Hand-over after the visit, for the design office.

The customer builds cluster tools for 300 mm wafers (SEMI M1). He needs the middle of the tool: a vacuum transfer module with twin stacked load locks, a transfer chamber and a robot that carries wafers in pairs. We expect 60 a year. It is a premium product.

**Neighbours**
- The atmospheric front end has a flat wall with two openings side by side, 545 mm apart. It hands over wafers at 1,066 and 1,134 mm above the floor.
- Up to three process modules stand on the other sides. Each takes two wafers 545 mm apart at 1,100 mm, through ports of 336 x 50 mm to SEMI E21.1.
- House supplies are 230 V, air at 6 bar, nitrogen, helium and cooling water at 4 bar. The customer's dry pumps connect by KF40.

**Targets**
- Payload 0.2 kg on each hand; wafers placed within 0.2 mm.
- Finished wafers come out hot and must cool before they leave.
- A lock opening opens or closes in under 1 s, and stays as it is if the air fails.
- At most 1,800 W.
- At most 1.45 m wide, 2.2 m deep and 1.85 m high; 2.7 m of headroom when opened for service.
- At most 1,200 kg. It is rolled into place by hand on a clean-room floor, then levelled.
- One person opens the chamber without a crane. A lock's door seal is changed with the locks left in place.
- An emergency stop within reach on both sides brings all motion to a controlled halt.

We mill, turn, cut, bend and weld in house. The usual outside suppliers cast, forge, extrude, mould, spin, grind, coat and build electronics, and catalogue vacuum, pneumatic and motion parts are easy to get.

# The design

**1. Air is the load, not the wafers**

Two wafers weigh next to nothing. One atmosphere, 0.1013 N/mm², gives the large forces:
- on the chamber's lid, inside a 1,090 mm seal: 95 kN
- on one shut slot, inside its 334 x 40 mm seal: 1,320 N
- on the robot's lift bellows, 152 mm mean diameter: 1,840 N, upward

**2. A chamber as small as the folded arms allow**

The wafers travel 930 mm from the robot's axis to the locks. A slide of that stroke would put long rails and moving cables in the vacuum. I take folding arms instead: two links of 330 mm and a hand of 470 mm. At 44.2° past square they reach 2 x 330 x sin 44.2° + 470 = 930 mm.

Drawn in, the wrist stands 462 mm from the axis and its link's end has a radius of 57 mm, so the arms sweep 519 mm. The cavity is 1,060 mm square, which leaves 11 mm. With 40 mm walls the chamber is 1,140 mm square.

The depth adds up from the front: gasket and frame 30, valve 100, locks 480, valve 100, adapter 20, chamber 1,140, process valve 70. That is 1,940 mm.

Two arms let one bring wafers in while the other holds finished ones; a single arm would have to put its load down first. One arm carries its hands under its forearm, so the arms pass each other. Only one may reach at a time.

**3. Doors that part upward and downward**

The levels are 68 mm apart and each door is 56 mm high with a stroke of 60 mm. An upper door that moved down would cover the lower slot, so upper doors rise and lower doors drop. One tall door for both levels would vent both locks at once.

- **Sealing.** The door slides clear of its seat. Four bellows-sealed pistons of 40 mm then push a seal plate 3 mm forward. An inner door must hold 1,320 N of air plus about 2 N/mm on 714 mm of cord, 2,750 N in all. The pistons give 4 x (754 + 127 − 180) = 2,804 N.
- **Thrust.** If the stem took it, 2,800 N at 144 mm below its bush would bend the 20 mm hollow stem to about 520 MPa, far too much for 304. So the door has ears that back on two stops in the housing.
- **Motion.** A guided 40 mm cylinder opens the door with 630 N at 6 bar. The air on the stem's bellows is about 90 N. At 120 mm/s the stroke takes 0.5 s, and seating 0.1 s.
- **Service.** Each door hangs with its actuator on a bonnet. Six screws free the lot, and the housing stays bolted to the lock.
- **Air failure.** Bistable valves and pilot check valves hold the doors.

**4. Motors outside the vacuum, bands inside**

Three frameless motors (9 N m, peak 25) turn three concentric shafts without gears, so there is no backlash. Magnetic fluid seals close the shafts, which are of magnetic 420 stainless because the seals' field runs through them. Steel bands carry the motion to shoulders, elbows and wrists, so the arms need no wiring.

- **Turn.** I estimate 15 kg at a mean radius of 0.35 m, or 1.8 kg m². The peak torque reaches 180°/s in about 0.25 s.
- **Reach.** 25 N m over 0.66 m gives 38 N at the hands, about 7.5 m/s² on an estimated 5 kg. The wafers' grip on their pads may set a lower limit.
- **Hub band.** 25 N m on a 70 mm pulley pulls 714 N. On 12 x 0.1 mm that is 595 MPa, plus 270 MPa from bending round the pulley. It needs high-yield 301, and its fatigue life at these 865 MPa is still to be worked out.
- **Lift, 100 mm.** The motor's 2.4 N m on a 5 mm screw at 85% gives 2,560 N against 1,840. Its 3.2 N m brake holds about 4,000 N. Rising under vacuum, the lift returns at most 1,840 N x 0.042 m/s = 77 W, which a 100 W shunt regulator absorbs. A ribbed spine with two profile rails guides it.

**5. Locks that cool on the lower level**

One 6061 block, 1,010 x 480 x 170 mm, holds both pairs of locks. A screwed centre plate divides each 410 mm bore, so either level can be vented alone. The lower floors are water-cooled plates. Lifts of 15 mm stroke set the hot wafers down on them.

**6. A domed lid with its own jack**

A flat 12 mm sheet across the 960 mm ring would see about 120 MPa and sag some 7 mm, even with its edge held rigidly. The same sheet spun 34 mm high carries the air mainly in compression; I estimate buckling at 3.7 bar.

Ring and dome weigh about 45 kg at 725 mm from the hinge, or 320 N m before arms and yoke. A 10 kN self-locking jack on a 56 mm lever gives 560 N m. Gas springs would push on the lid all the time and disturb its seal. Slots in the hinge and the jack's fork let the shut lid lie freely on its O-ring. A 20 mm pin bars the crank while someone works underneath.

**7. How each family is made at 60 a year**

- **Vacuum bodies:** milled from 6061-T6 plate. A casting risks porosity, and a welded chamber would need machining afterwards anyway. The price is chips: the chamber's plate weighs about 920 kg and some 215 kg remain.
- **Base, posts, outriggers, column:** S235, laser-cut, bent or sawn, welded and painted. Flat faces and plain bends, no tooling. The outriggers' 44 mm lips are bent longer and sawn to height, since 12 mm plate takes a die about 96 mm wide and so a leg of some 68 mm.
- **Shafts, posts, stems:** turned, with bearing and seal seats ground.
- **Dome:** spun. **Pump pipes:** 304 tube, bent and welded.
- **Hands:** milled from 7075-T6, 3 mm thick under the wafer.
- **Bought:** process valves, cylinders, bellows, seals, bearings, motors, bands, pump valves, gauges, castors and feet.

**8. Hoses and cables**

Air tubes run from each actuator to one valve terminal under the locks. Water, gas and power enter low in the base. The motors' leads hang in slack loops for the lift. Upper locks, lower locks and chamber each have a pump valve, a vent valve and a gauge.

**9. Assembly, from the floor up**

1. Weld and paint the base; fit feet, outriggers, castors and power box.
2. Build the robot drive on a bench, bolt it under the chamber, and set the chamber on its posts.
3. Fit hub, arms and hands from above; wind and tension the bands.
4. Fit roof, process valves and adapters.
5. Put the inner valves on the lock body, and bolt it to the adapters.
6. Fit centre plates, lock lids, cooling plates and pump line.
7. Lay the lid on, choose the shim under its column to suit, then fit the jack.
8. Add outer valves and docking frames; connect, leak-test, level the hands at full reach, and teach.

**10. Check against the brief**

| Target | Verdict |
|---|---|
| Wafer planes 1,066, 1,134 and 1,100 mm; 545 mm spacing | Met; the lift has 3.4 mm in hand at the top and 3.6 at the bottom |
| Ports to SEMI E21.1, three modules | Met, six valves of 336 x 50 |
| 0.2 kg on each hand | To be tested; the loaded hands should sag about 3 mm, which leaves the wafers 4 mm over the pins |
| Placing within 0.2 mm | To be tested |
| Wafers cooled | Provided for; rate to be tested |
| Opening in under 1 s | About 0.6 s at rated speeds; with the valves' delays, to be tested |
| Doors stay put without air | To be tested; the check valves trap the air |
| 1,800 W | To be tested; the supplies can deliver 1,728 W before losses, and below 96% efficiency that draws over 1,800. Turn and lift run together, so the drives need a joint current limit before release |
| 1.45 x 2.2 x 1.85 m | Met: 1.34 x 1.94 x 1.64 m, with the castors swung outward |
| 2.7 m headroom | Met: 2.40 m with the lid up |
| 1,200 kg | Met by estimate, 1,010 kg; to be weighed |
| Rolled by hand, levelled | Four feet level it, and four castors of 600 kg each carry it over an uneven floor; push force to be tested |
| Chamber opened without a crane | Met; the jack gives 560 N m against 320 for ring and dome, and arms and yoke add little |
| Door seal changed in place | Met; six screws free each door, and its housing stays on the lock |
| Stop on both sides | A button on each flank; the halt, with power off after 0.5 s, is to be tested |
| House supplies, KF40 | Connections met; the inner doors' seal at 6 bar has 2% in hand, needs more thrust and is to be tested |
| Premium cost | Not costed |

**Trade-offs and open points**
- The inner doors' thrust has only 2% in hand. A drop of little more than 0.1 bar uses it up. This stays open: larger pistons or an air booster must add thrust, and the check valves' leakage has to be worked out.
- Aluminium hands sag about 3 mm at full reach even when levelled there. Ceramic would be stiffer and stand more heat, at a higher price. We must ask the customer how hot his wafers come out before we settle hands and pads.
- Castors and outriggers are heavier than an even floor needs. There the rear castors carry an estimated 340 kg each, but where an uneven floor lifts a front wheel, the rear castor on that side bears half the module, 505 kg. A rating of 400 would be 105 short, so all four are rated for 600 kg, half of the permitted 1,200.
- With its wheel swung outward, such a castor puts 600 kg at 120 mm from the outrigger's cheek, or 706 N m. If the cheek alone held the 187 mm long hood, 8 mm plate would see 354 MPa, and S235 yields at 235. The outriggers are therefore bent from 12 mm plate, which sees 157 MPa. Their lower M12 screws pull 4.6 kN each, and the base's 6 mm side sees an estimated 150 MPa. The wheel's corner swings at 89 mm, and the nearest wall is 92 mm from the pivot.
- With both arms out, one elbow would hit the other's wafer. Only the order of moves prevents it. An interlock that bars one reach while the other arm is out isn't in the model yet, and must be added.
- A jack stalled against the service pin bends it to an estimated 370 MPa; the pin yields at 1,000.

design.py (build123d, millimetres) builds the pieces and their assembly, and ends with product, the parts list, where each made piece names the folder of its shop programs. Part 1 of 6:

FILE: design.py
"""Vacuum transfer module for 300 mm wafers: twin stacked load locks, a transfer chamber and a two-arm robot with paired hands."""

from collections import defaultdict
from contextlib import contextmanager
from math import acos, asin, cos, degrees, hypot, radians, sin, sqrt, tan

from build123d import *


# ---- Wafer path
WAFER_D, WAFER_T = 300, 0.775  # SEMI M1
MID_Z, LEVEL = 1100, 34  # the two wafer planes lie LEVEL above and below MID_Z
LOCK_X = 272.5  # each lock, port and hand from the centre line
SLOT_W, SLOT_H = 320, 24  # lock slots
PORT_W, PORT_H = 336, 50  # process ports to SEMI E21.1

# ---- Base
BASE_W, BASE_L, BASE_FRONT, BASE_LOW, DECK_Z, PLATE = 950, 1600, 210, 76, 262, 6
BASE_MID, WEB_H = BASE_FRONT + BASE_L / 2, DECK_Z - PLATE - BASE_LOW
SILL, SILL_R = 90, 9  # the sides' lower flange
FOOT_X, FOOT_Y, FOOT_D, FOOT_PLATE = 430, 737, 90, 20
POST, POST_WALL, POST_X, POST_Y, PAD_T, PAD_BOLT = 80, 5, 400, 480, 12, 58
RAIL, RAIL_Z, RIB_YS = 40, 465, (790, 1690)
CABLE_WINDOW = (383, 140, (-250, 176))  # width, height, centre
PANEL_W, PANEL_H, PANEL_T, PANEL_AT = 360, 172, 2, (216, 166)
PANEL_SCREWS = [(PANEL_AT[0] + x, PANEL_AT[1] + z) for x in (-170, 170) for z in (-78, 78)]
PANEL_UNIONS = [(252, 208), (348, 208), (216, 161), (274, 163), (264, 114)]
PANEL_SPARES = [(30, (155, 185)), (30, (155, 120)), (20, (330, 166)), (26, (343, 121))]
EARTH_X, EARTH_SCREWS, EARTH_STUDS = -6, (100, 240), (135, 170, 205)
EARTH_SPARES = [(x, 117.5 + 35 * k) for x in (-12, 12) for k in range(4)]
HOSE_GUARD_W, HOSE_GUARD_L, HOSE_GUARD_H, HOSE_GUARD_T, HOSE_GUARD_AT, HOSE_GUIDE = 128, 80, 110, 3, (-100, 265), (-11, 40)
LUG_T, LUG_L = 1, 22
LOCK_EARTH, BOX_EARTH = (0, -103), (-280, 28)
DECK_UNIONS = [(x, 240) for x in (-236, -178, -112, -71, 65, 102)]  # the third is a spare
STANDPIPES = [(120, 345), (160, 296), (198, 296)]
WATER_HOLE, INLETS, PLATE_GROMMET_D, PIN_PARK = (-8, 290), [(x, 150) for x in (-60, 0, 60)], 30, (120, 1740)
FRONT_SPARES, DECK_SPARES = [*[(-463, z) for z in (91, 117, 190, 215, 240)], (-167, 91), (463, 180), (463, 240)], [(-461, 247), *[(x, 269) for x in (246, 337, 428)]]  # fixing holes for skirts and options
DUMP_AT, DUMP_H, DUMP_SCREWS, DUMP_HOLE = (120, 600), 70, [(-20, 0), (20, 0)], (190, 660)
REGULATORS, REGULATOR_PORT, PIN_SWITCH = {"nitrogen": (280, 600), "helium": (350, 600)}, 28, (PIN_PARK[0] + 31, PIN_PARK[1])
DECK_WINDOWS = [(216, 152, (254, 395)), (130, 220, (-300, 410))]
OUTRIGGER_W, OUTRIGGER_T, OUTRIGGER_R, OUTRIGGER_YS = 150, 12, 20, (188, 1178)  # 600 kg on a castor swung outward bends the hood to 157 MPa
HOOD_Z, HOOD_L, TOE_Z, TOE_L, LIP_Z, CHEEK_T = 197, 187, 70, 174, 26, 15
OUTRIGGER_X = BASE_W / 2 + CHEEK_T + OUTRIGGER_W / 2
CASTOR_AT, GUSSET_X, GUSSET_L, GUSSET_H = (20, 104), (-23, 38), 112, 108  # the wheel swings 3 clear of the riser
CHEEK_BOLTS = [(y, z) for y in (52, 152) for z in (120, 170)]
WHEEL_D, WHEEL_W, WHEEL_TRAIL, WHEEL_CLEAR = 120, 50, 25, 8  # the wheels hang 8 off the floor and the feet screw in 24
FOOT_HEX_Z, FOOT_HEX_H, FOOT_STUD = 22, 10, 120

# ---- Slit valves
HOUSING_W, HOUSING_H, HOUSING_D, HOUSING_R = 445, 290, 100, 8
POCKET_W, POCKET_H, POCKET_R, STEM_Y = 386, 180, 22, 40
BONNET_W, BONNET_T, BONNET_PLAY = 410, 21, 0.5  # each door lifts out of its housing on a bonnet, with its actuator
HATCH_L, HATCH_R, HATCH_Y, HATCH_LAND = 49, 12, 41.5, 6  # the opening under the bonnet, and the land out to the middle of its O-ring
BONNET_SEAL = (POCKET_W + 2 * HATCH_LAND, HATCH_L + 2 * HATCH_LAND, HATCH_R + HATCH_LAND, 3)
BONNET_SCREWS, BONNET_DOWELS = [(x, 8) for x in (-196, 196)] + [(x, 88) for x in (-196, -66, 66, 196)], [(x, 88) for x in (-140, 140)]
JOINT_DOWELS, JOINT_DOWEL_D, DOWEL_GRIP = [(x, 16) for x in (-211, 211)], 8, 10  # chamber, adapters, housings and locks are dowelled to each other
HOUSING_BOLTS = [(x, z) for x in (-211, 211) for z in (-36, 36)]  # into the lock
CORNER_BOLTS = [(x, z) for x in (-211, 211) for z in (-110, 110)]  # into the adapter
ADAPTER_BOLTS = [(x, z) for x in (-211, 211) for z in (-62, 62)]  # into the chamber
ADAPTER_T, THROAT_H = 20, 120
DOCK_W, DOCK_H, DOCK_R, DOCK_T, DOCK_FLOOR, WINDOW_H = 460, 266, 45, 10, 3, 124
GASKET_W, GASKET_H = 9, 20
DOCK_SCREWS = [(x, z) for x in (-212, 212) for z in (70, 0, -100)]
BRACKET_Y, BRACKET_Z, BRACKET_W, BRACKET_H, BRACKET_T = 20, -30, 63, 80, 3
BRACKET_LEG, BRACKET_SCREWS = 25, [(BRACKET_Y + 16, BRACKET_Z + z) for z in (-22, 22)]
DOOR_W, DOOR_H, DOOR_R, DOOR_T, DOOR_STROKE, SEAT_STROKE = 350, 56, 18, 28, 60, 3
DIMPLE_X, DIMPLE_Z, DIMPLE_W, DIMPLE_H = 124, -14, 62, 14
SEAL_PLATE_T, SEAL_W, SEAL_H, SEAL_CORD, SEAL_GAP = 8, 334, 40, 5, 0.2  # the cord is squeezed 16%, and the plate stays off the seat
DOVETAIL_W, DOVETAIL_DEPTH, DOVETAIL_ANGLE, DOVETAIL_ENTRY = 6.8, 4, 76, 7  # filled to 85%; its mouth of 4.8 keeps the cord in
SEAT_Y = STEM_Y + DOOR_T / 2 + SEAT_STROKE + SEAL_PLATE_T + SEAL_GAP
PISTON_PITCH, CARTRIDGE_D, CARTRIDGE_L, CARTRIDGE_STROKE, AIR_WAY, GALLERY_D, GALLERY_SLOPE = 84, 44, 20, 4, 7, 5.5, 17
PISTONS = [((k - 1.5) * PISTON_PITCH, 0) for k in range(4)]
SEAT_BEAMS, SEAT_SENSOR_L = [(STEM_Y + (DOOR_T + SEAT_STROKE) / 2, z) for z in (-52, 52)], 24  # a light line across the housing measures the gap behind each shut door's seal plate
SEAT_THRUST = {True: 2800, False: 2280}  # in the vacuum: 1320 N for the air on the slot, and 2 N a mm for the seal; outside, the air helps
EAR_L, EAR_H, EAR_PLAY = 16, 20, 0.4  # a shut door backs on two stops with its ears, and these take the thrust
STOP_TIP, STOP_GAP, STOP_H = 80, 1, 92  # each stop runs round the doors' ends and in between them
STOP_SCREWS = [(DOOR_W / 2 + 9.5, z) for z in (-12, 12)]
TOWER_W, TOWER_H, TOWER_D = 140, 317, 77  # the actuator's frame
TOWER_FOOT_W, TOWER_FOOT_H, NOTCH_X, NOTCH_TOP, FLARE_W, FLARE_TOP = 190, 18, 77, 36, 180, 135
TOWER_BOLTS = [(x, y) for x in (-85, 85) for y in (-25, 25)]
BAY_W, BAY_TOP, BAY_D = 76, 305, 73
NICHE_X, NICHE_Z, NICHE_H, NICHE_D = -47, 242, 72, 30  # room for the seat air's elbow beside the cylinder
COVER_W, COVER_T, VENT_W, VENT_H, VENT_TOP, VENT_PITCH = 100, 1.5, 62, 5, 288, 19.5
COVER_SCREWS = [(x, z) for x in (-43.5, 43.5) for z in (26, 157, 288)]
THROTTLES, ELBOW_AT, SIDE_PORTS = [(-12, 0), (12, 0)], (-58, -18), [(0, 284), (0, 258)]
TIE_HOLES, TIE_OUT = [(-18, 225), (-18, 149)], 14
SWITCH_HOLE, SEAT_AIR = (0, 215), (ELBOW_AT[1], 262)
CYLINDER_W, CYLINDER_STROKE, CYLINDER_YOKE = 55, 63, 10  # ISO 21287, bore 40; it has 3 to 5 of stroke in hand with the door shut
CYLINDER_L = CYLINDER_STROKE + 45
CYLINDER_SCREWS, COUPLING_BOLTS = [(x, y) for x in (-19, 19) for y in (-19, 19)], [(-17.5, 0), (17.5, 0)]
STEM_D, STEM_PLAY, STEM_BORE, GUIDE_BORE, BUSH_L = 20, 0.03, 6, 23, 20  # the stem runs in two bushes on the air side of its bellows
COLLAR_D, COLLAR_T = 30, 1.5  # the coupling lands on the upper bush's collar, which sets the shut door's height within 0.4
PORT_FLAT, PORT_FLAT_L, PLUG_D, STEM_ELBOW_L, BAY_ELBOW_L, ELBOW_LEG, ELBOW_D = 8.5, 11, 6, 20, 14, 16, 9  # seat air: an M5 push-in elbow at each end of its tube
STEM_FOOT_D, STEM_FOOT_H, SPIGOT_D, SPIGOT_L, SPIGOT_GROOVE = 42, 22, 12, 10, (9.6, 2, 6)  # the groove's diameter, width and depth under the foot
TAB_W, TAB_H, TAB_Y, TAB_SCREWS = 32, 16, -8, [(-9, 8), (9, 8)]  # the door's tab lies on one of two flats of the stem's foot, which clocks it
CUP_D, CUP_H, CUP_BORE, CUP_ROOF, CUP_PILOT, CUP_SEAL = 68, 33, 46, 4, 2, 56  # the bellows hangs in a cup between housing and actuator
COUPLING_W, COUPLING_H, COUPLING_SOCKET, CROSS_PIN, COUPLING_GRIP = 30, 32, 28, 6, 12  # the coupling between stem and cylinder
BONNET_Z, STEM_LOW = HOUSING_H / 2 - BONNET_T, LEVEL + DOOR_H / 2 - HOUSING_H / 2  # the first is above the housing's middle; heights from STEM_LOW on are above the actuator's foot, with the door shut
COUPLING_TOP = BAY_TOP - CYLINDER_L - 1 - DOOR_STROKE - CYLINDER_YOKE
BAY_LOW = COUPLING_TOP - COUPLING_H - COLLAR_T
STEM_TOP, STEM_AIR = COUPLING_TOP - COUPLING_H + COUPLING_SOCKET - 1, COUPLING_TOP - COUPLING_H + 6
CROSS_PIN_Z, BELLOWS_L = STEM_TOP - 7, CUP_H - CUP_ROOF - STEM_LOW - STEM_FOOT_H

# ---- Load locks, inside
LOCK_W, LOCK_L, LOCK_H, LOCK_BORE, LEDGE_BORE, LEDGE = 1010, 480, 170, 410, 340, (-20, -2)
LOCK_Y = HOUSING_D + LOCK_L / 2
LOCK_TOP, LOCK_LOW = MID_Z + LOCK_H / 2, MID_Z - LOCK_H / 2
LID_D, LID_T, LID_SEAL, LID_CIRCLE = 460, 20, 422, 221
CENTRE_T, CENTRE_SEAL, CENTRE_CIRCLE = 22, 352, 193
HANDLE_X, HANDLE_L, HANDLE_H, HANDLE_D = 180, 190, 53, 26
SIGHT_D, SIGHT_CIRCLE = 130, 56
COOLER_FLANGE, COOLER_H, COOLER_FLAT, CHANNEL_R, CHANNEL_COVER = 15, 36, 218, 175, 12
WATER_ANGLES = (180, 215)
PIN_R, PIN_ANGLES, PIN_D, PIN_L, PIN_PROUD = 130, (180, 35, -35), 6, 20, 14
LIFT_STROKE, SPIDER_T, LIFT_CIRCLE = 15, 6, 32
DUCT_X, DUCT_Y, DUCT_D, DUCT_Z, DUCT_SLOPE = 26, 35, 20, (20, -10), 30  # pump ducts: front pair to the upper locks, rear pair to the lower
MANIFOLD_W, MANIFOLD_L, MANIFOLD_T = 104, 170, 30
MANIFOLD_SCREWS = [(x, y) for x in (-40, 40) for y in (-74, 74)]
TERMINAL_SCREWS, GUARD_SCREWS = [(0, -220), (0, -140)], [(-23, -68), (23, -68)]
TERMINAL_W, TERMINAL_L, TERMINAL_H, GUARD_GAP = 80, 118, 60, 20
STUBS = {"upper gauge": (-1, 300, 1), "upper vent": (1, 280, 1), "lower gauge": (1, 540, -1), "lower vent": (-1, 400, -1)}  # side, y, level
STUB_OUT, STUB_TOP, STUB_D, STUB_R, STUB_GRIP, PORT_BORE = 32, 1250, 12, 24, 14, 8.5
DIFFUSER_D, DIFFUSER_L, DIFFUSER_COLLAR = 12, 75, 15.5  # a porous tube with a shut end, in each vent port; it stays 7 off the passing wafer
RELIEFS = [(1, 450, 1), (-1, 470, -1)]  # a relief valve for each level: side, y, level
STUB_FLANGE_T, STUB_SEAL, STUB_SCREWS = 6, 20, [(-19, 0), (19, 0)]
STUB_CLAMP_Z, STUB_CLAMP_SCREWS = 1172, [(-14, 0), (14, 0)]

# ---- Pump line
PIPE_D, PIPE_WALL, PIPE_R, PIPE_X, SOCKET = 45, 2, 100, -79, 8
KF_D, KF_L = 55, 14  # ISO 2861 KF40
CLAMP_ZS, PIPE_LOW, PIPE_END, OFFSET_ANGLE = (763, 681), 430, 500, 25
VALVE_Z, VALVE_LEG = 790, 65
STAND_Y = 450  # the stand keeps the air from crushing the pump line's bellows
STAND_SCREWS = [(PIPE_X + x, STAND_Y) for x in (-22, 22)]
TEE_AT, TEE_ARM, TEE_LEG, TEE_PLATE = (2, 380, 519), 85, 32, 8
TEE_SCREWS = [(TEE_AT[0] + x, TEE_AT[1]) for x in (-40, 40)]
WATER_VALVES = [((-8, 218), 118), ((68, 292), 43)]  # where each stands, and how high its body is
WATER_SCREWS = [(-24, 18), (24, 18)]

# ---- Transfer chamber
CHAMBER, CHAMBER_CORNER, CAVITY, CAVITY_R, FLOOR_T, WELL_D = 1140, 60, 1060, 100, 40, 376
CHAMBER_LOW, CHAMBER_TOP, ROOF_T = 912, 1175, 25
CHAMBER_Y = 2 * HOUSING_D + LOCK_L + ADAPTER_T + CHAMBER / 2
ROOF_SEAL, DOME_SEAL = 1080, 1090
ROOF_SCREWS = [p for a in (-557, 557) for b in (-460, -90, 90, 460) for p in ((a, b), (b, a))]
PUMP_PORT, PUMP_PORT_L, PUMP_SCREW_R, NIPPLE_H = (0, 390), 45, 36, 20
CHAMBER_TAPS, TAP_THREAD = {"Gauge": (-130, 390), "Vent valve": (130, 390)}, 12
SENSOR_OUT, SENSOR_L = 490, 36  # a wafer sensor looks up through the floor before each port
SENSORS = [(x, -SENSOR_OUT) for x in (-LOCK_X, LOCK_X)] + [(SENSOR_OUT, y) for y in (-LOCK_X, LOCK_X)] + [(x, SENSOR_OUT) for x in (LOCK_X, -LOCK_X)] + [(-SENSOR_OUT, y) for y in (LOCK_X, -LOCK_X)]
GATE_BOLTS, GATE_D, GATE_STROKE = [(x, z) for x in (-205, 205) for z in (-45, 45)], 70, 60

# ---- Lid and its lift
RING_D, RING_BORE, RING_T = 1130, 960, 25
DOME_D, DOME_T, DOME_RISE, DOME_FLAT = 1010, 12, 34, 100  # bears 3.7 bar before it buckles
YOKE_W, YOKE_H, YOKE_END, YOKE_FLAT, YOKE_R = 520, 37, 16, 150, (515, 562)
COLUMN_W, COLUMN_L, COLUMN_WALL, COLUMN_Y, COLUMN_TOP, COLUMN_PLATE = 90, 140, 6, 510, 1556, 10
COLUMN_SHIM = 1  # chosen from 0.2 to 2 so that the hinge stands true to the shut lid
COLUMN_FOOT = LOCK_TOP + COLUMN_SHIM + COLUMN_PLATE
COLUMN_BOLTS = [(x, y) for x in (-24, 24) for y in (-48, 48)]
KNUCKLE_R, KNUCKLE_Z, KNUCKLE_SCREWS = 33, 1228, (-22, 22)
HINGE_Y, HINGE_Z, LID_ANGLE, JOURNAL, HEX, END_HEX, BUSH_D = 545, 1300, 62, 28, 30, 24, 38
HINGE_FLOAT, HINGE_DROP, FORK_FLOAT, FORK_RISE = 1.6, 0.5, 4, 2  # slots that let the shut lid lie evenly on its O-ring until the air presses it down
LID_ARM_X, LID_ARM_T, LID_ARM_R, LID_ARM_FOOT = 58, 16, 41, 28
ARM_BOLTS = [(x, y) for x in (-LID_ARM_X, LID_ARM_X) for y in (-523, -547)]
YOKE_BOLTS = [(-219, -491), (219, -491)]
CRANK_R, CRANK_ANGLE, CRANK_T, FORK_L, JACK_Y, JACK_Z = 75, 40, 24, 31, 482, 1538
CRANK_PIN_L = 75  # the column's walls keep it in
TAIL_R, TAIL_ANGLE, JACK_CABLE_Z = 80, -38, 1395  # the crank's second arm
SERVICE_HOLE, SERVICE_D, SERVICE_GRIP = (529, 1227), 20, 100  # a pin through this hole bars that arm while the lid is up: 3.1 kN, or 14 kN and 370 MPa with the jack stalled on it
GUARD_WAY, MAGNET_R, SWITCH_R, SWITCH_H, MAGNET_H, SWITCH_PITCH = 45, 550, 580, 40, 15, 44  # the lid's safety switch
SWITCH_SCREWS = [(0, -SWITCH_PITCH / 2), (0, SWITCH_PITCH / 2)]

# ---- Robot drive
LIFT = 100
FLANGE_D, FLANGE_T, FLANGE_SEAL, FLANGE_CIRCLE = 432, 25, 388, 205
FLANGE_LOW = CHAMBER_LOW - FLANGE_T
NECK_D, NECK_L, NECK_CIRCLE = 128, 195, 55.5
NECK_LOW, NECK_SEAL, NECK_SEAL_CIRCLE = CHAMBER_LOW - NECK_L, 16, 59.5
NECK_TOP = CHAMBER_LOW - 2
BOOT_FLANGE, BOOT_D, BOOT_BORE, BOOT_CIRCLES = 10, 168, 136, (90, 100)
STAGE_W, STAGE_H, STAGE_PLATE, PILOT_D, PILOT_H, PILOT_PLAY, STAGE_PLAY = 180, 66, 16, 160, 2, 0.03, 0.05
STAGE_TOP = NECK_LOW - STAGE_PLATE
STAGE_LOW = STAGE_TOP - 3 * STAGE_H
STAGE_TIES, TIE_L = [(x, y) for x in (-75, 75) for y in (-75, 75)], 240
STATOR_D, STATOR_BORE, STACK, STATOR_SEAT, ROTOR_BORE, ROTOR_TOP, ROTOR_END, ENCODER_T = 150, 116, 25, 35, 98, 8, 55, 8
TURN_D, REACH_D, INNER_D, INNER_BODY = 80, 50, 20, 23  # the three concentric shafts, of magnetic stainless: the seals' field closes through them
HUB_FLANGE, HUB_BOLTS = 7, {"Turn": (4, 8, 36), "A": (5, 6, 19)}  # each rotor hub is screwed on its shaft's end: thread, count, radius
TAPER, TAPER_DRAW = 5, 1  # the inner shaft's hub and pulley sit on 1:5 tapers, which stand out of them by this; an M8 at 12 kN makes each hold 60 N m without play
TAPER_WASHER_T = 5  # under each of these screws, bridging the shaft's end
KEYS = {"hub": (6, 25, 3.5), "pulley": (5, 12, 3)}  # DIN 6885 A, which only clock them: width, length, depth in the shaft
BAR_T, BAR_W, BAR_X, BAR_SCREW_X = 30, 56, 58, 38
GUIDE_X, GUIDE_H, GUIDE_L, BLOCK_L, BLOCK_ZS = 66, 28, 290, 60, (36, 166)  # profile rail 15
GUIDE_LOW = STAGE_LOW + BLOCK_ZS[0] - BLOCK_L / 2
GUIDE_SCREWS = [25 + 60 * k for k in range(5)]
BLOCK_SCREWS = [(x, z) for x in (-13, 13) for z in (-13, 13)]
SPINE_W, SPINE_T, SPINE_LIP, SPINE_LOW = 180, 20, 22, 458
RIB_H, RIB_INNER, RIB_OUTER = 32, 28, 66  # the air lifts the spindle with 1840 N; the ribs keep its tilt to 1 mm at the hands
SPINE_Y = STAGE_W / 2 + BAR_T + GUIDE_H
SPINE_BACK = SPINE_Y + SPINE_T + RIB_H
SPINE_BOLTS = [(x, SPINE_Y - 12) for x in (-72, -28, 28, 72)] + [(x, SPINE_BACK - 12) for x in (-9, 9)]
SCREW_Y, SCREW_LEAD, MOUNT_H, SUPPORT_T = 120, 5, 84, 10
COUPLING_Z, COUPLING_SCREWS = 20 - MOUNT_H, [(14.5, 6), (14.5, 30)]
NUT_SCREWS = [(x, SCREW_Y) for x in (-19, 19)]
MOUNT_BOLTS, MOUNT_FRONT = [(x, (SPINE_Y + SPINE_BACK) / 2) for x in (-54, 54)], 76
CAN_H, CAN_T, CAN_GAP, CAN_SCREW_Z = 520, 1, 2, CHAMBER_LOW - 14

# ---- Robot arms
SHOULDER_X, LINK, HAND, FOLD = 135, 330, 470, 42  # FOLD: the links' angle behind the shoulders when drawn in
REACH = CHAMBER_Y - LOCK_Y
SWING = FOLD + degrees(asin((REACH - HAND) / (2 * LINK)))
GAP, LINK_WALL, RECESS, LID_PITCH = 3, 8, 1, 45  # each post and pulley pilots in a recess of its link
HUB_Z, HUB_H, HUB_FLOOR, HUB_LID, HUB_R, HUB_PILOT, HUB_CIRCLE = CHAMBER_LOW + 4, 42, 8, 5, (56, 46), 1.5, 39.5
UPPER_Z, UPPER_R, FORE_R = HUB_Z + HUB_H + GAP, (71, 40), (40, 57)
SECTION = {"Upper arm": (7, 25, 5, RECESS), "Forearm A": (7, 19, 4, 3), "Forearm B": (5, 19, 5, RECESS)}  # closed boxes: floor, room, lid, and the recess for the pulley under it
CARRIER_T, HAND_PITCH, SHANK_T, BLADE_T, BLADE_LIP = 14, 18, 7, 3, 1
PAD_NECK, PAD_FOOT, PAD_SINK = 4.5, 6, 6.9  # each pad is buttoned through the blade, and its foot lies in a countersink
PAD_D, PAD_H, PAD_PROUD, PADS = 8, 1.4, 0.4, [(-48, -HAND - 95), (48, -HAND - 95), (0, 120 - HAND)]  # the wafer lies on three rubber pads, between the shank's step and two lips
FORE_Z = {"A": UPPER_Z + sum(SECTION["Upper arm"][:3]) + GAP}
CARRIER_Z = {arm: FORE_Z["A"] + sum(SECTION["Forearm A"][:3]) + GAP + k * HAND_PITCH for k, arm in enumerate("AB")}
FORE_Z["B"] = CARRIER_Z["B"] + CARRIER_T + 2
WAFER_Z = {arm: z + CARRIER_T - SHANK_T + BLADE_T + PAD_PROUD for arm, z in CARRIER_Z.items()}
PIN_CLEAR, SAG = 4, 3  # a wafer passes 4 over the pins when the loaded arm has sagged; the hands are levelled at full reach, where their tips would else hang 6 low
DRIVE_PULLEY, SHOULDER_SUN, ELBOW_PULLEY, ELBOW_SUN, WRIST_PULLEY, SLEEVE_D = 70, 124, 62, 48, 96, 62  # 1:1, 2:1 and 1:2; each is 640 band thicknesses or more
BANDS = {"Hub": (12, 0.1, 1), "Upper arm": (11, 0.075, 2), "Forearm": (7.5, 0.075, 2)}  # width, thickness, strips; at the motor's peak the hub's bears 870 MPa and the upper arm's 700
ANCHOR_ANGLE, ANCHOR_SINK, ANCHOR_DEPTH, EYE_T, EYE_END = 60, 8, 10, 0.4, 10  # a link's two strips lie one above the other and wind opposite ways; each keeps 56 degrees or more on its pulleys
ANCHOR_SUNK = (ANCHOR_SINK - 2.24 * 3) / 2 - EYE_T  # an anchor's M3 head lies under the rim
TENSIONER_L, PULLEY_H, PULLEY_SOCKET, PULLEY_CIRCLE = 24, 13, 3.5, 21.5
PULLEY_Z = {"A": HUB_Z + HUB_FLOOR + 1, "B": HUB_Z + HUB_FLOOR + PULLEY_H + 2}
TENSIONER_X = (SHOULDER_X - radians(SWING) * DRIVE_PULLEY / 2) / 2  # drawn in, the hub's tensioners stand half their travel before the middle of the run
CLOCK = {"Turn": 0, "A": -SWING / 2, "B": 180 + SWING / 2}  # the bands' anchors stay in the wrap
POST_D, POST_FOOT_D, POST_FOOT, POST_SPIGOT, PIVOT_D, PIVOT_W = 25, 29, 2, 12, 37, 7  # bearing 6805
CLAMP_GAP, PRELOAD = 0.5, 0.02  # sun or cap clamps the inner rings on a spacer, which is lapped shorter than the pulley's ledge
POST_CIRCLE, SLEEVE_CIRCLE, CAP_H, DOWEL_D = 7.5, 25, 7, 5
ARM_STOP_R, ARM_STOP_D, ARM_STOP_H = 53, 16, 9  # a buffer on the hub's lid, in a slot of the upper arm
ARM_STOP_ARC, ARM_STOP_SET = 86.5, 1.5  # the slot's arc, and the buffer's angle behind the shoulders: an arm drawn in against it still turns clear of the chamber's walls
SLEEVE_L = {"Shoulder": UPPER_Z + RECESS - PULLEY_Z["A"], "Wrist": CARRIER_Z["A"] - FORE_Z["A"] - SECTION["Forearm A"][0] + 2 * RECESS - POST_FOOT,
            **{f"Elbow {arm}": z + SECTION[f"Forearm {arm}"][3] - UPPER_Z - SECTION["Upper arm"][0] + RECESS - POST_FOOT for arm, z in FORE_Z.items()}}
ROOT_Y, BLADE_SCREWS, BLADE_JACKS, BLADE_DOWELS = -108, [(-19, -118), (19, -118), (0, -146)], [(-19, -128), (19, -128), (0, -157)], [(-19, -156), (19, -156)]  # three set screws level each hand

# ---- Power box
BOX_W, BOX_L, BOX_H, BOX_T, BOX_Y = 700, 210, 150, 2, 940
BOX_BOLTS = [(x, y) for x in (-335, 335) for y in (-80, 80)]
BOX_SCREWS = [(x, z) for x in (-250, 250) for z in (BOX_H - 12,)]
PORT_Z, GROMMET_D = 100, 40
FRONT_PORTS, REAR_PORTS = [(x, PORT_Z) for x in (-240, 0, 150, 205, 260, 315)], [(x, PORT_Z) for x in (-80, 0, 315)]
UNITS = {"Supply 48 V": ((100, 170, 60), [(-240, 0)]), "Supply 24 V": ((50, 150, 100), [(-155, 0)]), "Servo driver": ((36, 120, 110), [(-100 + 42 * k, 0) for k in range(4)]),
         "Contactor": ((45, 50, 80), [(85, -60), (85, 0)]), "Breaker": ((36, 50, 80), [(85, 60)]), "Safety controller": ((45, 100, 90), [(310, 0)]),
         "Shunt regulator": ((36, 120, 100), [(-312, 0)])}  # size, places
BOARD_W, BOARD_L, BOARD_T, STANDOFF = 140, 84, 1.6, 8
BOARD_AT = {"Interlock board": (205, -48), "Valve board": (205, 48)}
BOARD_HOLES = [(x, y) for x in (-65, 65) for y in (-37, 37)]
PLUGS = {"supply": (-58, 0), "link": (58, 0), "enable": (-58, 22), "contactor 1": (-30, 30), "contactor 2": (-10, 30), "stop": (20, 30), "host": (-40, -30), "pump": (0, -30), "jack": (36, -30), "terminal": (0, 28),
         "lid": (58, 24), "dump": (2, 30), "feed": (-58, -20)}
STOP_AT, STOP_BOX_H, STOP_BOX_SCREWS = (180, 1060), 54, [(-45, 0), (45, 0)]  # on each flank of the locks
ISOLATOR_Z, ISOLATOR_SCREWS, PENDANT_Z, PENDANT_MAGNET = 780, [(0, -62), (0, 62)], 790, 6  # on the outer flanks of the front posts

# ---- Fasteners and seals
PITCH = {3: 0.5, 4: 0.7, 5: 0.8, 6: 1, 8: 1.25, 10: 1.5, 12: 1.75, 16: 2, 20: 2.5}
CLEAR = {3: 3.4, 4: 4.5, 5: 5.5, 6: 6.6, 8: 9, 10: 11, 12: 13.5, 16: 17.5, 20: 22}
CAP_HEAD = {3: 5.5, 4: 7, 5: 8.5, 6: 10, 8: 13, 10: 16, 12: 18}
KEY = {3: 2.5, 4: 3, 5: 4, 6: 5, 8: 6, 10: 8, 12: 10}
CLINCH = {4: (5.4, 7.9), 5: (6.4, 8.7)}  # shank and body of a self-clinching nut
COUNTERBORE = {3: 6.5, 4: 8, 5: 10, 6: 11, 8: 15, 10: 18}
LEAD_IN, TIGHT, PIN_PRESS, PIN_SLIP = 0.5, 0.04, 0.02, 0.05  # chamfer of a seat; oversize of a bought part that is pressed in; the reamers for a dowel in aluminium, under and over size

ORIGIN = [(0, 0)]
DOWNWARD = (Align.CENTER, Align.CENTER, Align.MAX)


# ======== Faces and features
# A face is a sketch plane and the side on which the air lies. Points on it are (x, y), (x, z) or (y, z).
def top(z):
    return Plane.XY.offset(z), 1


def under(z):
    return Plane.XY.offset(z), -1


def front(y):
    return Plane.XZ.offset(-y), 1


def rear(y):
    return Plane.XZ.offset(-y), -1


def flank(side, x):
    return Plane.YZ.offset(side * x), side


def seats(face, at, sunk=0):
    """Places on a face, their z pointing out of it."""
    plane, way = face
    return [plane.location * Pos(u, v, -way * sunk) * Rot(0 if way > 0 else 180, 0, 0) for u, v in at]


def polar(radius, angles):
    return [(radius * cos(radians(a)), radius * sin(radians(a))) for a in angles]


def circle_of(count, radius, start=0):
    return polar(radius, [start + 360 * k / count for k in range(count)])


def shifted(points, offsets):
    return [(u + du, v + dv) for du, dv in offsets for u, v in points]


def outline(width, height, radius=0):
    """A rectangle, a rounded rectangle, a slot or a circle."""
    with BuildSketch() as shape:
        if not radius:
            Rectangle(width, height)
        elif 2 * radius < min(width, height):
            RectangleRounded(width, height, radius)
        elif width == height:
            Circle(radius)
        else:
            SlotOverall(max(width, height), min(width, height), rotation=90 * (height > width))
    return shape.sketch


def disc(d):
    return outline(d, d, d / 2)


def slot(width, height):
    return outline(width, height, min(width, height) / 2)


def ring(d, bore):
    return disc(d) - disc(bore)


def polygon(*corners):
    with BuildSketch() as shape:
        with BuildLine():
            Polyline(*corners, close=True)
        make_face()
    return shape.sketch


def hexagon(flats):
    return polygon(*circle_of(6, flats / sqrt(3)))


def clipped(width, corner):
    """A square with its corners cut off."""
    a, b = width / 2, width / 2 - corner
    return polygon((a, -b), (a, b), (b, a), (-b, a), (-a, b), (-a, -b), (-b, -a), (b, -a))


def taper(r0, r1, length):
    """Two circles along x, joined by their tangents."""
    s = (r0 - r1) / length
    c = sqrt(1 - s * s)
    a, b = (r0 * s, r0 * c), (length + r1 * s, r1 * c)
    with BuildSketch() as shape:
        with BuildLine():
            ThreePointArc(a, (-r0, 0), (a[0], -a[1]))
            Line((a[0], -a[1]), (b[0], -b[1]))
            ThreePointArc((b[0], -b[1]), (length + r1, 0), b)
            Line(b, a)
        make_face()
    return shape.sketch


def boss(face, shape, height, at=ORIGIN, mode=Mode.ADD):
    """Raises a sketch from a face."""
    plane, way = face
    extrude([plane * Pos(u, v) * f for u, v in at for f in shape.faces()], amount=abs(height), dir=plane.z_dir * way * (1 if height > 0 else -1), mode=mode)


def pocket(face, shape, depth, at=ORIGIN):
    """Sinks a sketch into a face."""
    boss(face, shape, -depth, at, Mode.SUBTRACT)


def holes(face, at, d, depth):
    with Locations(*seats(face, at)):
        Cylinder(d / 2, depth, align=DOWNWARD, mode=Mode.SUBTRACT)


def tapped(face, at, d, depth):
    """Metric coarse threads, at their major diameter."""
    holes(face, at, d, depth)


def counterbored(face, at, d, depth, sunk):
    holes(face, at, CLEAR[d], depth)
    holes(face, at, COUNTERBORE[d], sunk)


def countersunk(face, at, d, depth):
    """For ISO 10642 heads."""
    holes(face, at, CLEAR[d], depth)
    with Locations(*seats(face, at)):
        Cone(d / 2, 1.12 * d, 0.62 * d, align=DOWNWARD, mode=Mode.SUBTRACT)


def seat(face, d, depth, at=ORIGIN):
    """A bore with a lead-in."""
    holes(face, at, d, depth)
    with Locations(*seats(face, at)):
        Cone(d / 2, d / 2 + LEAD_IN, LEAD_IN, align=DOWNWARD, mode=Mode.SUBTRACT)


def groove(face, width, height, radius, cord, at=ORIGIN, depth=None):
    """The groove of an O-ring, given by its middle line."""
    w = round(1.33 * cord, 1)
    pocket(face, outline(width + w, height + w, radius + w / 2) - outline(width - w, height - w, radius - w / 2), depth or round(0.78 * cord, 1), at)


def anchor_places(d, band, low, sun=False):
    """On the rim of a pulley whose x points away from the other pulley at mid-stroke; low is the band's lower edge."""
    width, _, strips = BANDS[band]
    spots = [(width / 2, 0)] if strips == 1 else [(width * (1 + side / 2), side * ANCHOR_ANGLE * (1 if sun else -1)) for side in (-1, 1)]
    return [Rot(0, 0, angle) * Pos(d / 2, 0, low + z) * Rot(0, 90, 0) for z, angle in spots]


def band_anchors(spots):
    """Countersunk threads for the eyes of a band."""
    with Locations(*spots):
        Cylinder(3 / 2, ANCHOR_DEPTH, align=DOWNWARD, mode=Mode.SUBTRACT)
        with Locations((0, 0, LEAD_IN)):
            Cone(3 / 2, ANCHOR_SINK / 2 + LEAD_IN, (ANCHOR_SINK - 3) / 2 + LEAD_IN, align=DOWNWARD, mode=Mode.SUBTRACT)


def turned(*profile, mode=Mode.ADD):
    """Revolves a profile of (diameter, z) corners about z."""
    revolve(Plane.XZ * polygon(*[(d / 2, z) for d, z in profile]).face(), Axis.Z, mode=mode)


def strip(points, thickness, radius):
    """The section of bent sheet along its middle line; radius is the inner one."""
    with BuildSketch() as shape:
        with BuildLine() as line:
            FilletPolyline(*points, radius=radius + thickness / 2)
        trace(line_width=thickness)
    return shape.sketch


def tube_along(points, radius, d, bore=0):
    """A bent tube through the corners of its middle line."""
    with BuildLine() as line:
        FilletPolyline(*points, radius=radius)
    start = Plane(origin=points[0], z_dir=Vector(points[1]) - Vector(points[0]))
    sweep(start * (ring(d, bore) if bore else disc(d)).face(), path=line.wire())


# ======== Base: a weldment of laser-cut plate, drawn about its middle at floor level
def make_deck():
    face = top(DECK_Z)
    here = lambda points: shifted(points, [(0, -BASE_MID)])
    with BuildPart() as deck:
        boss(face, outline(BASE_W, BASE_L), -PLATE)
        for width, length, at in [*DECK_WINDOWS, (BOX_W - 60, 190, (0, BOX_Y)), (300, 420, (0, CHAMBER_Y + 20))]:  # the last two lie under the power box and the robot
            pocket(face, outline(width, length, 10), PLATE, here([at]))
        holes(face, here([TEE_AT[:2]]), KF_D + 3, PLATE)
        holes(face, here([WATER_VALVES[1][0]]), 22, PLATE)
        holes(face, here([WATER_HOLE, DUMP_HOLE]), PLATE_GROMMET_D, PLATE)
        holes(face, here(DECK_SPARES), CLEAR[8], PLATE)
        holes(face, here([PIN_PARK]), SERVICE_D + 0.5, PLATE)
        tapped(face, here(shifted(SWITCH_SCREWS, [PIN_SWITCH])), 4, PLATE)
        holes(face, here([(x, CHAMBER_Y + y) for x in (-POST_X, POST_X) for y in (-POST_Y, POST_Y)]), 30, PLATE)  # vents of the posts
        tapped(face, here(DECK_UNIONS + STANDPIPES), 12, PLATE)
        holes(face, here(shifted(WATER_SCREWS, [at for at, _ in WATER_VALVES]) + STAND_SCREWS + shifted(DUMP_SCREWS, [DUMP_AT, *REGULATORS.values()])), CLEAR[6], PLATE)
        tapped(face, here(TEE_SCREWS + shifted(BOX_BOLTS, [(0, BOX_Y)])), 6, PLATE)
    return deck.part


def make_base_side():
    """The right side; turned round, the left."""
    web, sill = BASE_W / 2 - PLATE / 2, BASE_LOW + PLATE / 2
    bolts = shifted(CHEEK_BOLTS, [(y - BASE_MID, 0) for y in OUTRIGGER_YS])
    with BuildPart() as side:
        boss(rear(PLATE - BASE_L / 2), strip([(web, DECK_Z - PLATE), (web, sill), (BASE_W / 2 - SILL, sill)], PLATE, SILL_R), BASE_L - 2 * PLATE)
        holes(flank(1, BASE_W / 2), bolts + [(-y, z) for y, z in bolts], CLEAR[12], PLATE)
        holes(under(BASE_LOW), [(FOOT_X, -FOOT_Y), (FOOT_X, FOOT_Y)], CLEAR[20], PLATE)
    return side.part


def make_base_front():
    width, height, at = CABLE_WINDOW
    with BuildPart() as plate:
        boss(front(0), outline(BASE_W, WEB_H), -PLATE, [(0, BASE_LOW + WEB_H / 2)])
        pocket(front(0), outline(width, height, 3), PLATE, [at])
        pocket(front(0), outline(PANEL_W - 44, PANEL_H - 38, 3), PLATE, [PANEL_AT])
        holes(front(0), FRONT_SPARES, CLEAR[6], PLATE)
        tapped(front(0), PANEL_SCREWS, 5, PLATE)
        tapped(front(0), [(EARTH_X, z) for z in EARTH_SCREWS], 6, PLATE)
    return plate.part


def make_base_rear():
    with BuildPart() as plate:
        boss(front(0), outline(BASE_W, WEB_H), -PLATE, [(0, BASE_LOW + WEB_H / 2)])
        pocket(front(0), outline(240, 90, 20), PLATE, [(x, BASE_LOW + WEB_H / 2) for x in (-220, 220)])
        holes(front(0), INLETS, 20.5, PLATE)
    return plate.part


def make_base_rib():
    a, low, high = BASE_W / 2 - PLATE, BASE_LOW + PLATE, DECK_Z - PLATE
    with BuildPart() as rib:
        boss(front(-PLATE / 2), polygon((-a, high), (-a, low + 12), (12 - a, low), (a - 12, low), (a, low + 12), (a, high)), -PLATE)
        pocket(front(-PLATE / 2), outline(210, 110, 20), PLATE, [(x, (low + high) / 2) for x in (-250, 0, 250)])
    return rib.part


def make_foot_plate():
    with BuildPart() as plate:
        boss(under(0), outline(SILL - 10, SILL - 10, 4), FOOT_PLATE)
        tapped(top(0), ORIGIN, 20, FOOT_PLATE)
    return plate.part


def make_post():
    with BuildPart() as post:
        boss(top(0), outline(POST, POST, 2 * POST_WALL) - outline(POST - 2 * POST_WALL, POST - 2 * POST_WALL, POST_WALL), CHAMBER_LOW - PAD_T - DECK_Z)
        tapped(flank(-1, POST / 2), shifted(ISOLATOR_SCREWS, [(0, ISOLATOR_Z - DECK_Z)]), 5, POST_WALL)
    return post.part


def make_post_pad():
    with BuildPart() as pad:
        boss(under(0), outline(2 * PAD_BOLT + 44, POST + 24, 6), PAD_T)
        holes(top(0), [(-PAD_BOLT, 0), (PAD_BOLT, 0)], CLEAR[12], PAD_T)
    return pad.part


def make_cross_rail():
    with BuildPart() as rail:
        boss(top(0), outline(RAIL, RAIL, 6) - outline(RAIL - 6, RAIL - 6, 3), 2 * POST_X - POST)
    return rail.part


def make_outrigger(side):
    """Hood, riser, toe and lip in one bent plate; y = 0 is the riser's front."""
    h = OUTRIGGER_T / 2
    with BuildPart() as plate:
        boss(flank(1, -OUTRIGGER_W / 2), strip([(HOOD_L, HOOD_Z - h), (h, HOOD_Z - h), (h, TOE_Z - h), (h - TOE_L, TOE_Z - h), (h - TOE_L, LIP_Z)], OUTRIGGER_T, OUTRIGGER_R), OUTRIGGER_W)
        holes(top(HOOD_Z), [(side * CASTOR_AT[0], CASTOR_AT[1])], CLEAR[16], OUTRIGGER_T)
        holes(top(HOOD_Z), [(side * -38, CASTOR_AT[1] - 12)], 9, OUTRIGGER_T)
        holes(top(TOE_Z), [(side * x, y) for x in (-40, 55) for y in (-128, -72)], 11, OUTRIGGER_T)  # floor anchors
    return plate.part


def make_outrigger_cheek():
    with BuildPart() as cheek:
        boss(flank(1, -CHEEK_T / 2), outline(HOOD_L, HOOD_Z - LIP_Z), CHEEK_T, [(HOOD_L / 2, (HOOD_Z + LIP_Z) / 2)])
        fillet(cheek.edges().filter_by(Axis.X).group_by(Axis.Z)[-1].sort_by(Axis.Y)[0], OUTRIGGER_R + OUTRIGGER_T)
        tapped(flank(1, CHEEK_T / 2), CHEEK_BOLTS, 12, CHEEK_T)
    return cheek.part


def make_gusset():
    heel = OUTRIGGER_R + 2
    with BuildPart() as gusset:
        boss(flank(1, -PLATE / 2), polygon((0, heel), (0, GUSSET_H), (-3, GUSSET_H), (-GUSSET_L, 3), (-GUSSET_L, 0), (-heel, 0)), PLATE)
    return gusset.part


def make_castor_screw():
    with BuildPart() as screw:
        turned((0, -32), (13, -32), (16, -30.5), (16, -4), (13, -4), (13, 0), (56, 0), (56, 4), (52, 6), (22, 6), (22, 17), (20, 18), (0, 18))
        pocket(top(18), outline(10, 30), 10, [(-13.5, 0), (13.5, 0)])  # spanner flats, 17 across
    return screw.part


def make_utility_panel():
    with BuildPart() as panel:
        boss(front(0), outline(PANEL_W, PANEL_H, 2), PANEL_T, [PANEL_AT])
        holes(rear(0), PANEL_SCREWS, CLEAR[5], PANEL_T)
        holes(rear(0), PANEL_UNIONS, 12.5, PANEL_T)
        for d, at in PANEL_SPARES:
            holes(rear(0), [at], d, PANEL_T)
    return panel.part


def make_earth_bar():
    with BuildPart() as bar:
        boss(front(0), outline(40, 172, 2), PLATE, [(0, sum(EARTH_SCREWS) / 2)])
        holes(rear(0), [(0, z) for z in EARTH_SCREWS], CLEAR[6], PLATE)
        tapped(rear(0), [(0, z) for z in EARTH_STUDS] + EARTH_SPARES, 5, PLATE)
    return bar.part


def make_hose_guard():
    """y = 0 is its front, z = 0 the deck; its roof guides the left cooling plate's hose."""
    h = HOSE_GUARD_T / 2
    with BuildPart() as guard:
        boss(flank(1, -HOSE_GUARD_W / 2), strip([(h, 0), (h, HOSE_GUARD_H - h), (HOSE_GUARD_L, HOSE_GUARD_H - h)], HOSE_GUARD_T, 4), HOSE_GUARD_W)
        pocket(front(0), outline(76, 60, 2), HOSE_GUARD_T, [(0, 64)])
        holes(top(HOSE_GUARD_H), [HOSE_GUIDE], 18, HOSE_GUARD_T)
    return guard.part


# ======== Slit valves: drawn about the middle of the housing's open face
LEVELS = [(0, -LEVEL), (0, LEVEL)]
HATCH_DEPTH = BONNET_Z - POCKET_H / 2 + POCKET_R


def make_valve_housing():
    with BuildPart() as housing:
        boss(rear(0), outline(HOUSING_W, HOUSING_H, HOUSING_R), HOUSING_D)
        pocket(front(0), outline(POCKET_W, POCKET_H, POCKET_R), SEAT_Y)
        pocket(front(0), slot(SLOT_W, SLOT_H), HOUSING_D, LEVELS)
        groove(rear(HOUSING_D), SEAL_W, SEAL_H, SEAL_H / 2, 3, LEVELS)
        counterbored(front(0), HOUSING_BOLTS, 8, HOUSING_D, 9)
        counterbored(rear(HOUSING_D), CORNER_BOLTS, 8, HOUSING_D, 9)
        countersunk(rear(HOUSING_D), [(side * x, z) for side in (-1, 1) for x, z in STOP_SCREWS], 6, HOUSING_D - SEAT_Y)
        tapped(front(0), DOCK_SCREWS, 5, 12)
        for face in (front(0), rear(HOUSING_D)):
            holes(face, JOINT_DOWELS, JOINT_DOWEL_D + PIN_SLIP, DOWEL_GRIP + 3)
        for end, floor in ((top(HOUSING_H / 2), top(BONNET_Z)), (under(-HOUSING_H / 2), under(-BONNET_Z))):
            pocket(end, outline(BONNET_W + 2 * BONNET_PLAY, 2 * HOUSING_D), BONNET_T, [(0, HOUSING_D / 2)])
            pocket(floor, outline(POCKET_W, HATCH_L, HATCH_R), HATCH_DEPTH, [(0, HATCH_Y)])
            tapped(floor, BONNET_SCREWS, 6, 15)
            holes(floor, BONNET_DOWELS, JOINT_DOWEL_D - PIN_PRESS, DOWEL_GRIP + 3)
        for side in (-1, 1):
            face = flank(side, HOUSING_W / 2)
            tapped(face, BRACKET_SCREWS, 5, 12)
            tapped(face, SEAT_BEAMS, 12, 18)
            holes(face, SEAT_BEAMS, PORT_BORE, (HOUSING_W - POCKET_W) / 2)
    return housing.part


def make_valve_bonnet():
    """Its sealing face lies on z = 0; x and y are its housing's."""
    face, stem = top(BONNET_T), [(0, STEM_Y)]
    with BuildPart() as bonnet:
        boss(top(0), outline(BONNET_W, HOUSING_D - 2 * BONNET_PLAY, 2), BONNET_T, [(0, HOUSING_D / 2)])
        holes(face, stem, CUP_BORE, BONNET_T)
        seat(face, CUP_D, CUP_PILOT, stem)
        tapped(face, shifted(TOWER_BOLTS, stem), 8, 16)
        counterbored(face, BONNET_SCREWS, 6, BONNET_T, 6.5)
        holes(under(0), BONNET_DOWELS, JOINT_DOWEL_D + PIN_SLIP, DOWEL_GRIP + 3)
        groove(under(0), *BONNET_SEAL, [(0, HATCH_Y)])
    return bonnet.part


def make_docking_frame():
    with BuildPart() as frame:
        boss(front(0), outline(DOCK_W, DOCK_H, DOCK_R), DOCK_T)
        pocket(front(-DOCK_T), outline(DOCK_W - 2 * GASKET_W, DOCK_H - 2 * GASKET_W, DOCK_R - GASKET_W), DOCK_T - DOCK_FLOOR)
        pocket(rear(0), outline(POCKET_W, WINDOW_H, POCKET_R), DOCK_T)
        holes(rear(0), DOCK_SCREWS, CLEAR[5], DOCK_FLOOR)
        holes(rear(0), [(x, -118) for x in (-127, 127)], 5.5, DOCK_FLOOR)  # breathers
    return frame.part


def make_side_bracket():
    """y = 0 is the front of its outstanding leg, x = 0 the housing's side."""
    h = BRACKET_T / 2
    with BuildPart() as bracket:
        boss(top(-BRACKET_H / 2), strip([(h, BRACKET_LEG), (h, h), (BRACKET_W, h)], BRACKET_T, 4), BRACKET_H)
        pocket(front(0), slot(8, 24), BRACKET_T, [(BRACKET_W - 12, z) for z in (-20, 20)])
        holes(flank(-1, 0), shifted(BRACKET_SCREWS, [(-BRACKET_Y, -BRACKET_Z)]), CLEAR[5], BRACKET_T)
    return bracket.part

def make_valve_adapter():
    with BuildPart() as adapter:
        boss(rear(0), outline(HOUSING_W, HOUSING_H, HOUSING_R), ADAPTER_T)
        pocket(front(0), outline(PORT_W, THROAT_H, POCKET_R), ADAPTER_T)
        groove(front(0), POCKET_W + 10, POCKET_H + 10, POCKET_R + 5, 3)
        groove(rear(ADAPTER_T), PORT_W + 14, THROAT_H + 14, POCKET_R + 7, 3)
        counterbored(front(0), ADAPTER_BOLTS, 8, ADAPTER_T, 9)
        tapped(front(0), CORNER_BOLTS, 8, ADAPTER_T)
        holes(front(0), JOINT_DOWELS, JOINT_DOWEL_D - PIN_PRESS, ADAPTER_T)
    return adapter.part


def make_actuator_frame():
    """Stands on z = 0, about the stem."""
    half = [(TOWER_FOOT_W / 2, 0), (TOWER_FOOT_W / 2, TOWER_FOOT_H), (NOTCH_X, TOWER_FOOT_H), (NOTCH_X, NOTCH_TOP), (FLARE_W / 2, NOTCH_TOP), (TOWER_W / 2, FLARE_TOP), (TOWER_W / 2, TOWER_H)]
    face = front(-TOWER_D / 2)
    with BuildPart() as frame:
        boss(face, polygon(*half, *[(-x, z) for x, z in reversed(half)]), -TOWER_D)
        pocket(face, outline(BAY_W, BAY_TOP - BAY_LOW, 10), BAY_D, [(0, (BAY_LOW + BAY_TOP) / 2)])
        pocket(face, outline(-NICHE_X, NICHE_H, 7), NICHE_D, [(NICHE_X / 2, NICHE_Z)])
        tapped(face, COVER_SCREWS, 4, 10)
        seat(under(0), CUP_D, CUP_H)
        seat(under(CUP_H), GUIDE_BORE, BAY_LOW - CUP_H)
        holes(under(0), TOWER_BOLTS, CLEAR[8], TOWER_FOOT_H)
        counterbored(top(TOWER_H), CYLINDER_SCREWS, 6, TOWER_H - BAY_TOP, 6.5)
        tapped(top(TOWER_H), THROTTLES, 10, TOWER_H - BAY_TOP)  # over the two ports in the cylinder's end
        tapped(top(TOWER_H), [ELBOW_AT], 10, 18)
        holes(top(TOWER_H), [ELBOW_AT], 4.5, TOWER_H - SEAT_AIR[1])
        holes(flank(-1, TOWER_W / 2), [SEAT_AIR], PLUG_D, 16)  # from the elbow on top to the one in the niche, plugged outside
        tapped(flank(-1, TOWER_W / 2), [SEAT_AIR], 5, TOWER_W / 2 + NICHE_X)
        for side in (-1, 1):
            pocket(flank(side, FLARE_W / 2), outline(16, 130, 8), FLARE_W / 2 - NOTCH_X, [(y, TOWER_FOOT_H + 65) for y in (-25, 25)])  # the way down for the bolts
            tapped(flank(side, TOWER_W / 2), SIDE_PORTS, 10, 14)
            holes(flank(side, TOWER_W / 2), [SWITCH_HOLE], 6.5, (TOWER_W - BAY_W) / 2)
            holes(flank(side, TOWER_W / 2), TIE_HOLES, 4.8, 10)
    return frame.part


def make_actuator_cover():
    with BuildPart() as cover:
        boss(front(0), outline(COVER_W, TOWER_H), COVER_T, [(0, TOWER_H / 2)])
        pocket(rear(0), slot(VENT_W, VENT_H), COVER_T, [(0, VENT_TOP - k * VENT_PITCH) for k in range(5)])
        holes(rear(0), COVER_SCREWS, CLEAR[4], COVER_T)
    return cover.part


def make_door_stem():
    """Its foot stands on z = 0. Hollow: it carries the air for the door's pistons, and its spigot seals in the door."""
    d, length, spigot = STEM_D - STEM_PLAY, STEM_TOP - STEM_LOW, SPIGOT_D - 0.05
    root, width, sunk = SPIGOT_GROOVE
    with BuildPart() as stem:
        turned((STEM_BORE, -SPIGOT_L), (spigot - 1, -SPIGOT_L), (spigot, LEAD_IN - SPIGOT_L), (spigot, -sunk), (root, -sunk), (root, width - sunk), (spigot, width - sunk), (spigot, 0),
               (STEM_FOOT_D, 0), (STEM_FOOT_D, STEM_FOOT_H), (d, STEM_FOOT_H), (d, length - 1), (d - 2, length), (STEM_BORE, length))
        for flat in (front(TAB_Y), rear(-TAB_Y)):
            boss(flat, outline(2 * STEM_FOOT_D, TAB_H + 1), STEM_FOOT_D, [(0, (TAB_H + 1) / 2)], Mode.SUBTRACT)
        tapped(front(TAB_Y), TAB_SCREWS, 5, -2 * TAB_Y)
        holes(front(-d / 2), [(0, CROSS_PIN_Z - STEM_LOW)], CROSS_PIN, d)
        boss(front(-PORT_FLAT), outline(STEM_D, PORT_FLAT_L), STEM_D, [(0, STEM_AIR - STEM_LOW)], Mode.SUBTRACT)  # for the elbow's sealing ring
        tapped(front(-PORT_FLAT), [(0, STEM_AIR - STEM_LOW)], 5, PORT_FLAT)  # air inlet, under the plug in the bore
    return stem.part


def make_stem_coupling():
    """Hangs from the cylinder's yoke; a cross pin carries and clocks the stem, and its underside is the door's stop."""
    with BuildPart() as coupling:
        boss(under(0), outline(CYLINDER_W - 5, COUPLING_W, 3), COUPLING_H)
        seat(under(-COUPLING_H), STEM_D, COUPLING_SOCKET)
        counterbored(under(-COUPLING_H), COUPLING_BOLTS, 6, COUPLING_H, COUPLING_H - COUPLING_GRIP)
        pocket(under(-COUPLING_H), outline(PORT_FLAT_L, COUPLING_W), PORT_FLAT_L + 1, [(0, -COUPLING_W / 2)])  # round the stem's elbow
        holes(front(-COUPLING_W / 2), [(0, CROSS_PIN_Z - COUPLING_TOP)], CROSS_PIN - PIN_PRESS, COUPLING_W)
    return coupling.part


def gallery_mouths():
    """Two slanting holes, drilled from the pistons' seats, meet in each web between them."""
    slope, run = radians(GALLERY_SLOPE), (CARTRIDGE_D + PISTON_PITCH) / 2
    meet = DOOR_T / 2 + GALLERY_D / 2 + 0.5 - run * tan(slope)
    return [Plane(origin=(x + PISTON_PITCH / 2, meet, 0), z_dir=(side * cos(slope), sin(slope), 0)).offset(-1.5) for x, _ in PISTONS[:-1] for side in (-1, 1)]


def make_door():
    """An upper door about its middle; the stem stands on top, behind the tab."""
    face, back, crown = front(-DOOR_T / 2), rear(DOOR_T / 2), top(DOOR_H / 2)
    with BuildSketch() as eared:
        add(outline(DOOR_W, DOOR_H, DOOR_R) + outline(DOOR_W + 2 * EAR_L, EAR_H, 3))
        fillet([v for v in eared.vertices() if abs(abs(v.X) - DOOR_W / 2) < 0.01], 4)
    with BuildSketch() as tabbed:
        add(outline(DOOR_W, DOOR_H, DOOR_R) + Pos(0, DOOR_H / 2) * outline(TAB_W, 2 * TAB_H, 2))
        fillet([v for v in tabbed.vertices() if abs(abs(v.X) - TAB_W / 2) < 0.01 and abs(v.Y - DOOR_H / 2) < 0.01], 6)
    with BuildPart() as door:
        boss(face, outline(DOOR_W, DOOR_H, DOOR_R), -DOOR_T)
        boss(back, eared.sketch, -DOOR_T / 2)
        boss(face, tabbed.sketch, -DOOR_T / 2 - TAB_Y)
        countersunk(face, shifted(TAB_SCREWS, [(0, DOOR_H / 2)]), 5, DOOR_T / 2 + TAB_Y)
        pocket(face, slot(DIMPLE_W, DIMPLE_H), 2, [(-DIMPLE_X, DIMPLE_Z), (DIMPLE_X, DIMPLE_Z)])
        seat(back, CARTRIDGE_D, CARTRIDGE_L, PISTONS)
        for mouth in gallery_mouths():
            holes((mouth, -1), ORIGIN, GALLERY_D, 30)
        seat(crown, SPIGOT_D, SPIGOT_L + 2)
        with Locations(*seats(crown, ORIGIN, SPIGOT_L + 2)):
            Cone(AIR_WAY / 2, SPIGOT_D / 2, 1.5, align=DOWNWARD, mode=Mode.SUBTRACT)  # the drill's point
        holes(crown, ORIGIN, AIR_WAY, DOOR_H / 2 + 6)
    return door.part


def make_door_stop():
    """The right one, in its housing's coordinates; turned over, the left. Its two fingers stand before the shut doors' ears."""
    outer, face = POCKET_W / 2 - 0.5, STEM_Y - DOOR_T / 2
    with BuildSketch() as shape:
        add(Pos((STOP_TIP + outer) / 2, 0) * outline(outer - STOP_TIP, STOP_H))
        with Locations(*LEVELS):
            RectangleRounded(DOOR_W + 2 * STOP_GAP, DOOR_H + 2 * STOP_GAP, DOOR_R + STOP_GAP, mode=Mode.SUBTRACT)
    finger, root = STEM_Y - EAR_PLAY, LEVEL - EAR_H / 2 - 5
    with BuildPart() as stop:
        boss(front(face), shape.sketch, face - SEAT_Y)
        for side in (-1, 1):
            boss(rear(finger), outline(2 * POCKET_W, STOP_H), SEAT_Y, [(0, side * (root + STOP_H / 2))], Mode.SUBTRACT)
        tapped(rear(SEAT_Y), STOP_SCREWS, 6, 19)
    return stop.part


def make_seal_plate():
    mouth = DOVETAIL_W - 2 * DOVETAIL_DEPTH * tan(radians(90 - DOVETAIL_ANGLE))
    floor, start = SEAL_PLATE_T - DOVETAIL_DEPTH, (0, SEAL_H / 2)
    section = polygon((floor, -DOVETAIL_W / 2), (SEAL_PLATE_T, -mouth / 2), (SEAL_PLATE_T, mouth / 2), (floor, DOVETAIL_W / 2))
    with BuildPart() as plate:
        boss(rear(0), outline(DOOR_W, DOOR_H, DOOR_R), SEAL_PLATE_T)
        sweep(Plane.YZ * Pos(*start) * section.face(), path=Plane.XZ * slot(SEAL_W, SEAL_H).wire(), mode=Mode.SUBTRACT)
        holes(rear(SEAL_PLATE_T), [start], DOVETAIL_ENTRY, DOVETAIL_DEPTH)  # for the cutter, and for a pick to lift the cord
        countersunk(rear(SEAL_PLATE_T), PISTONS, 6, SEAL_PLATE_T)
    return plate.part


# ======== Load locks
LOCKS = [(-LOCK_X, 0), (LOCK_X, 0)]
DUCTS = [[(-DUCT_X, y), (DUCT_X, y)] for y in (-DUCT_Y, DUCT_Y)]


def duct_mouth(x, y):
    """Each duct is met by a slanting hole, drilled through its lock's open top or bottom."""
    rise = DUCT_SLOPE if y < 0 else -DUCT_SLOPE
    return Plane(origin=(x, y, DUCT_Z[y > 0]), z_dir=(cos(radians(rise)) * x / abs(x), 0, sin(radians(rise))))
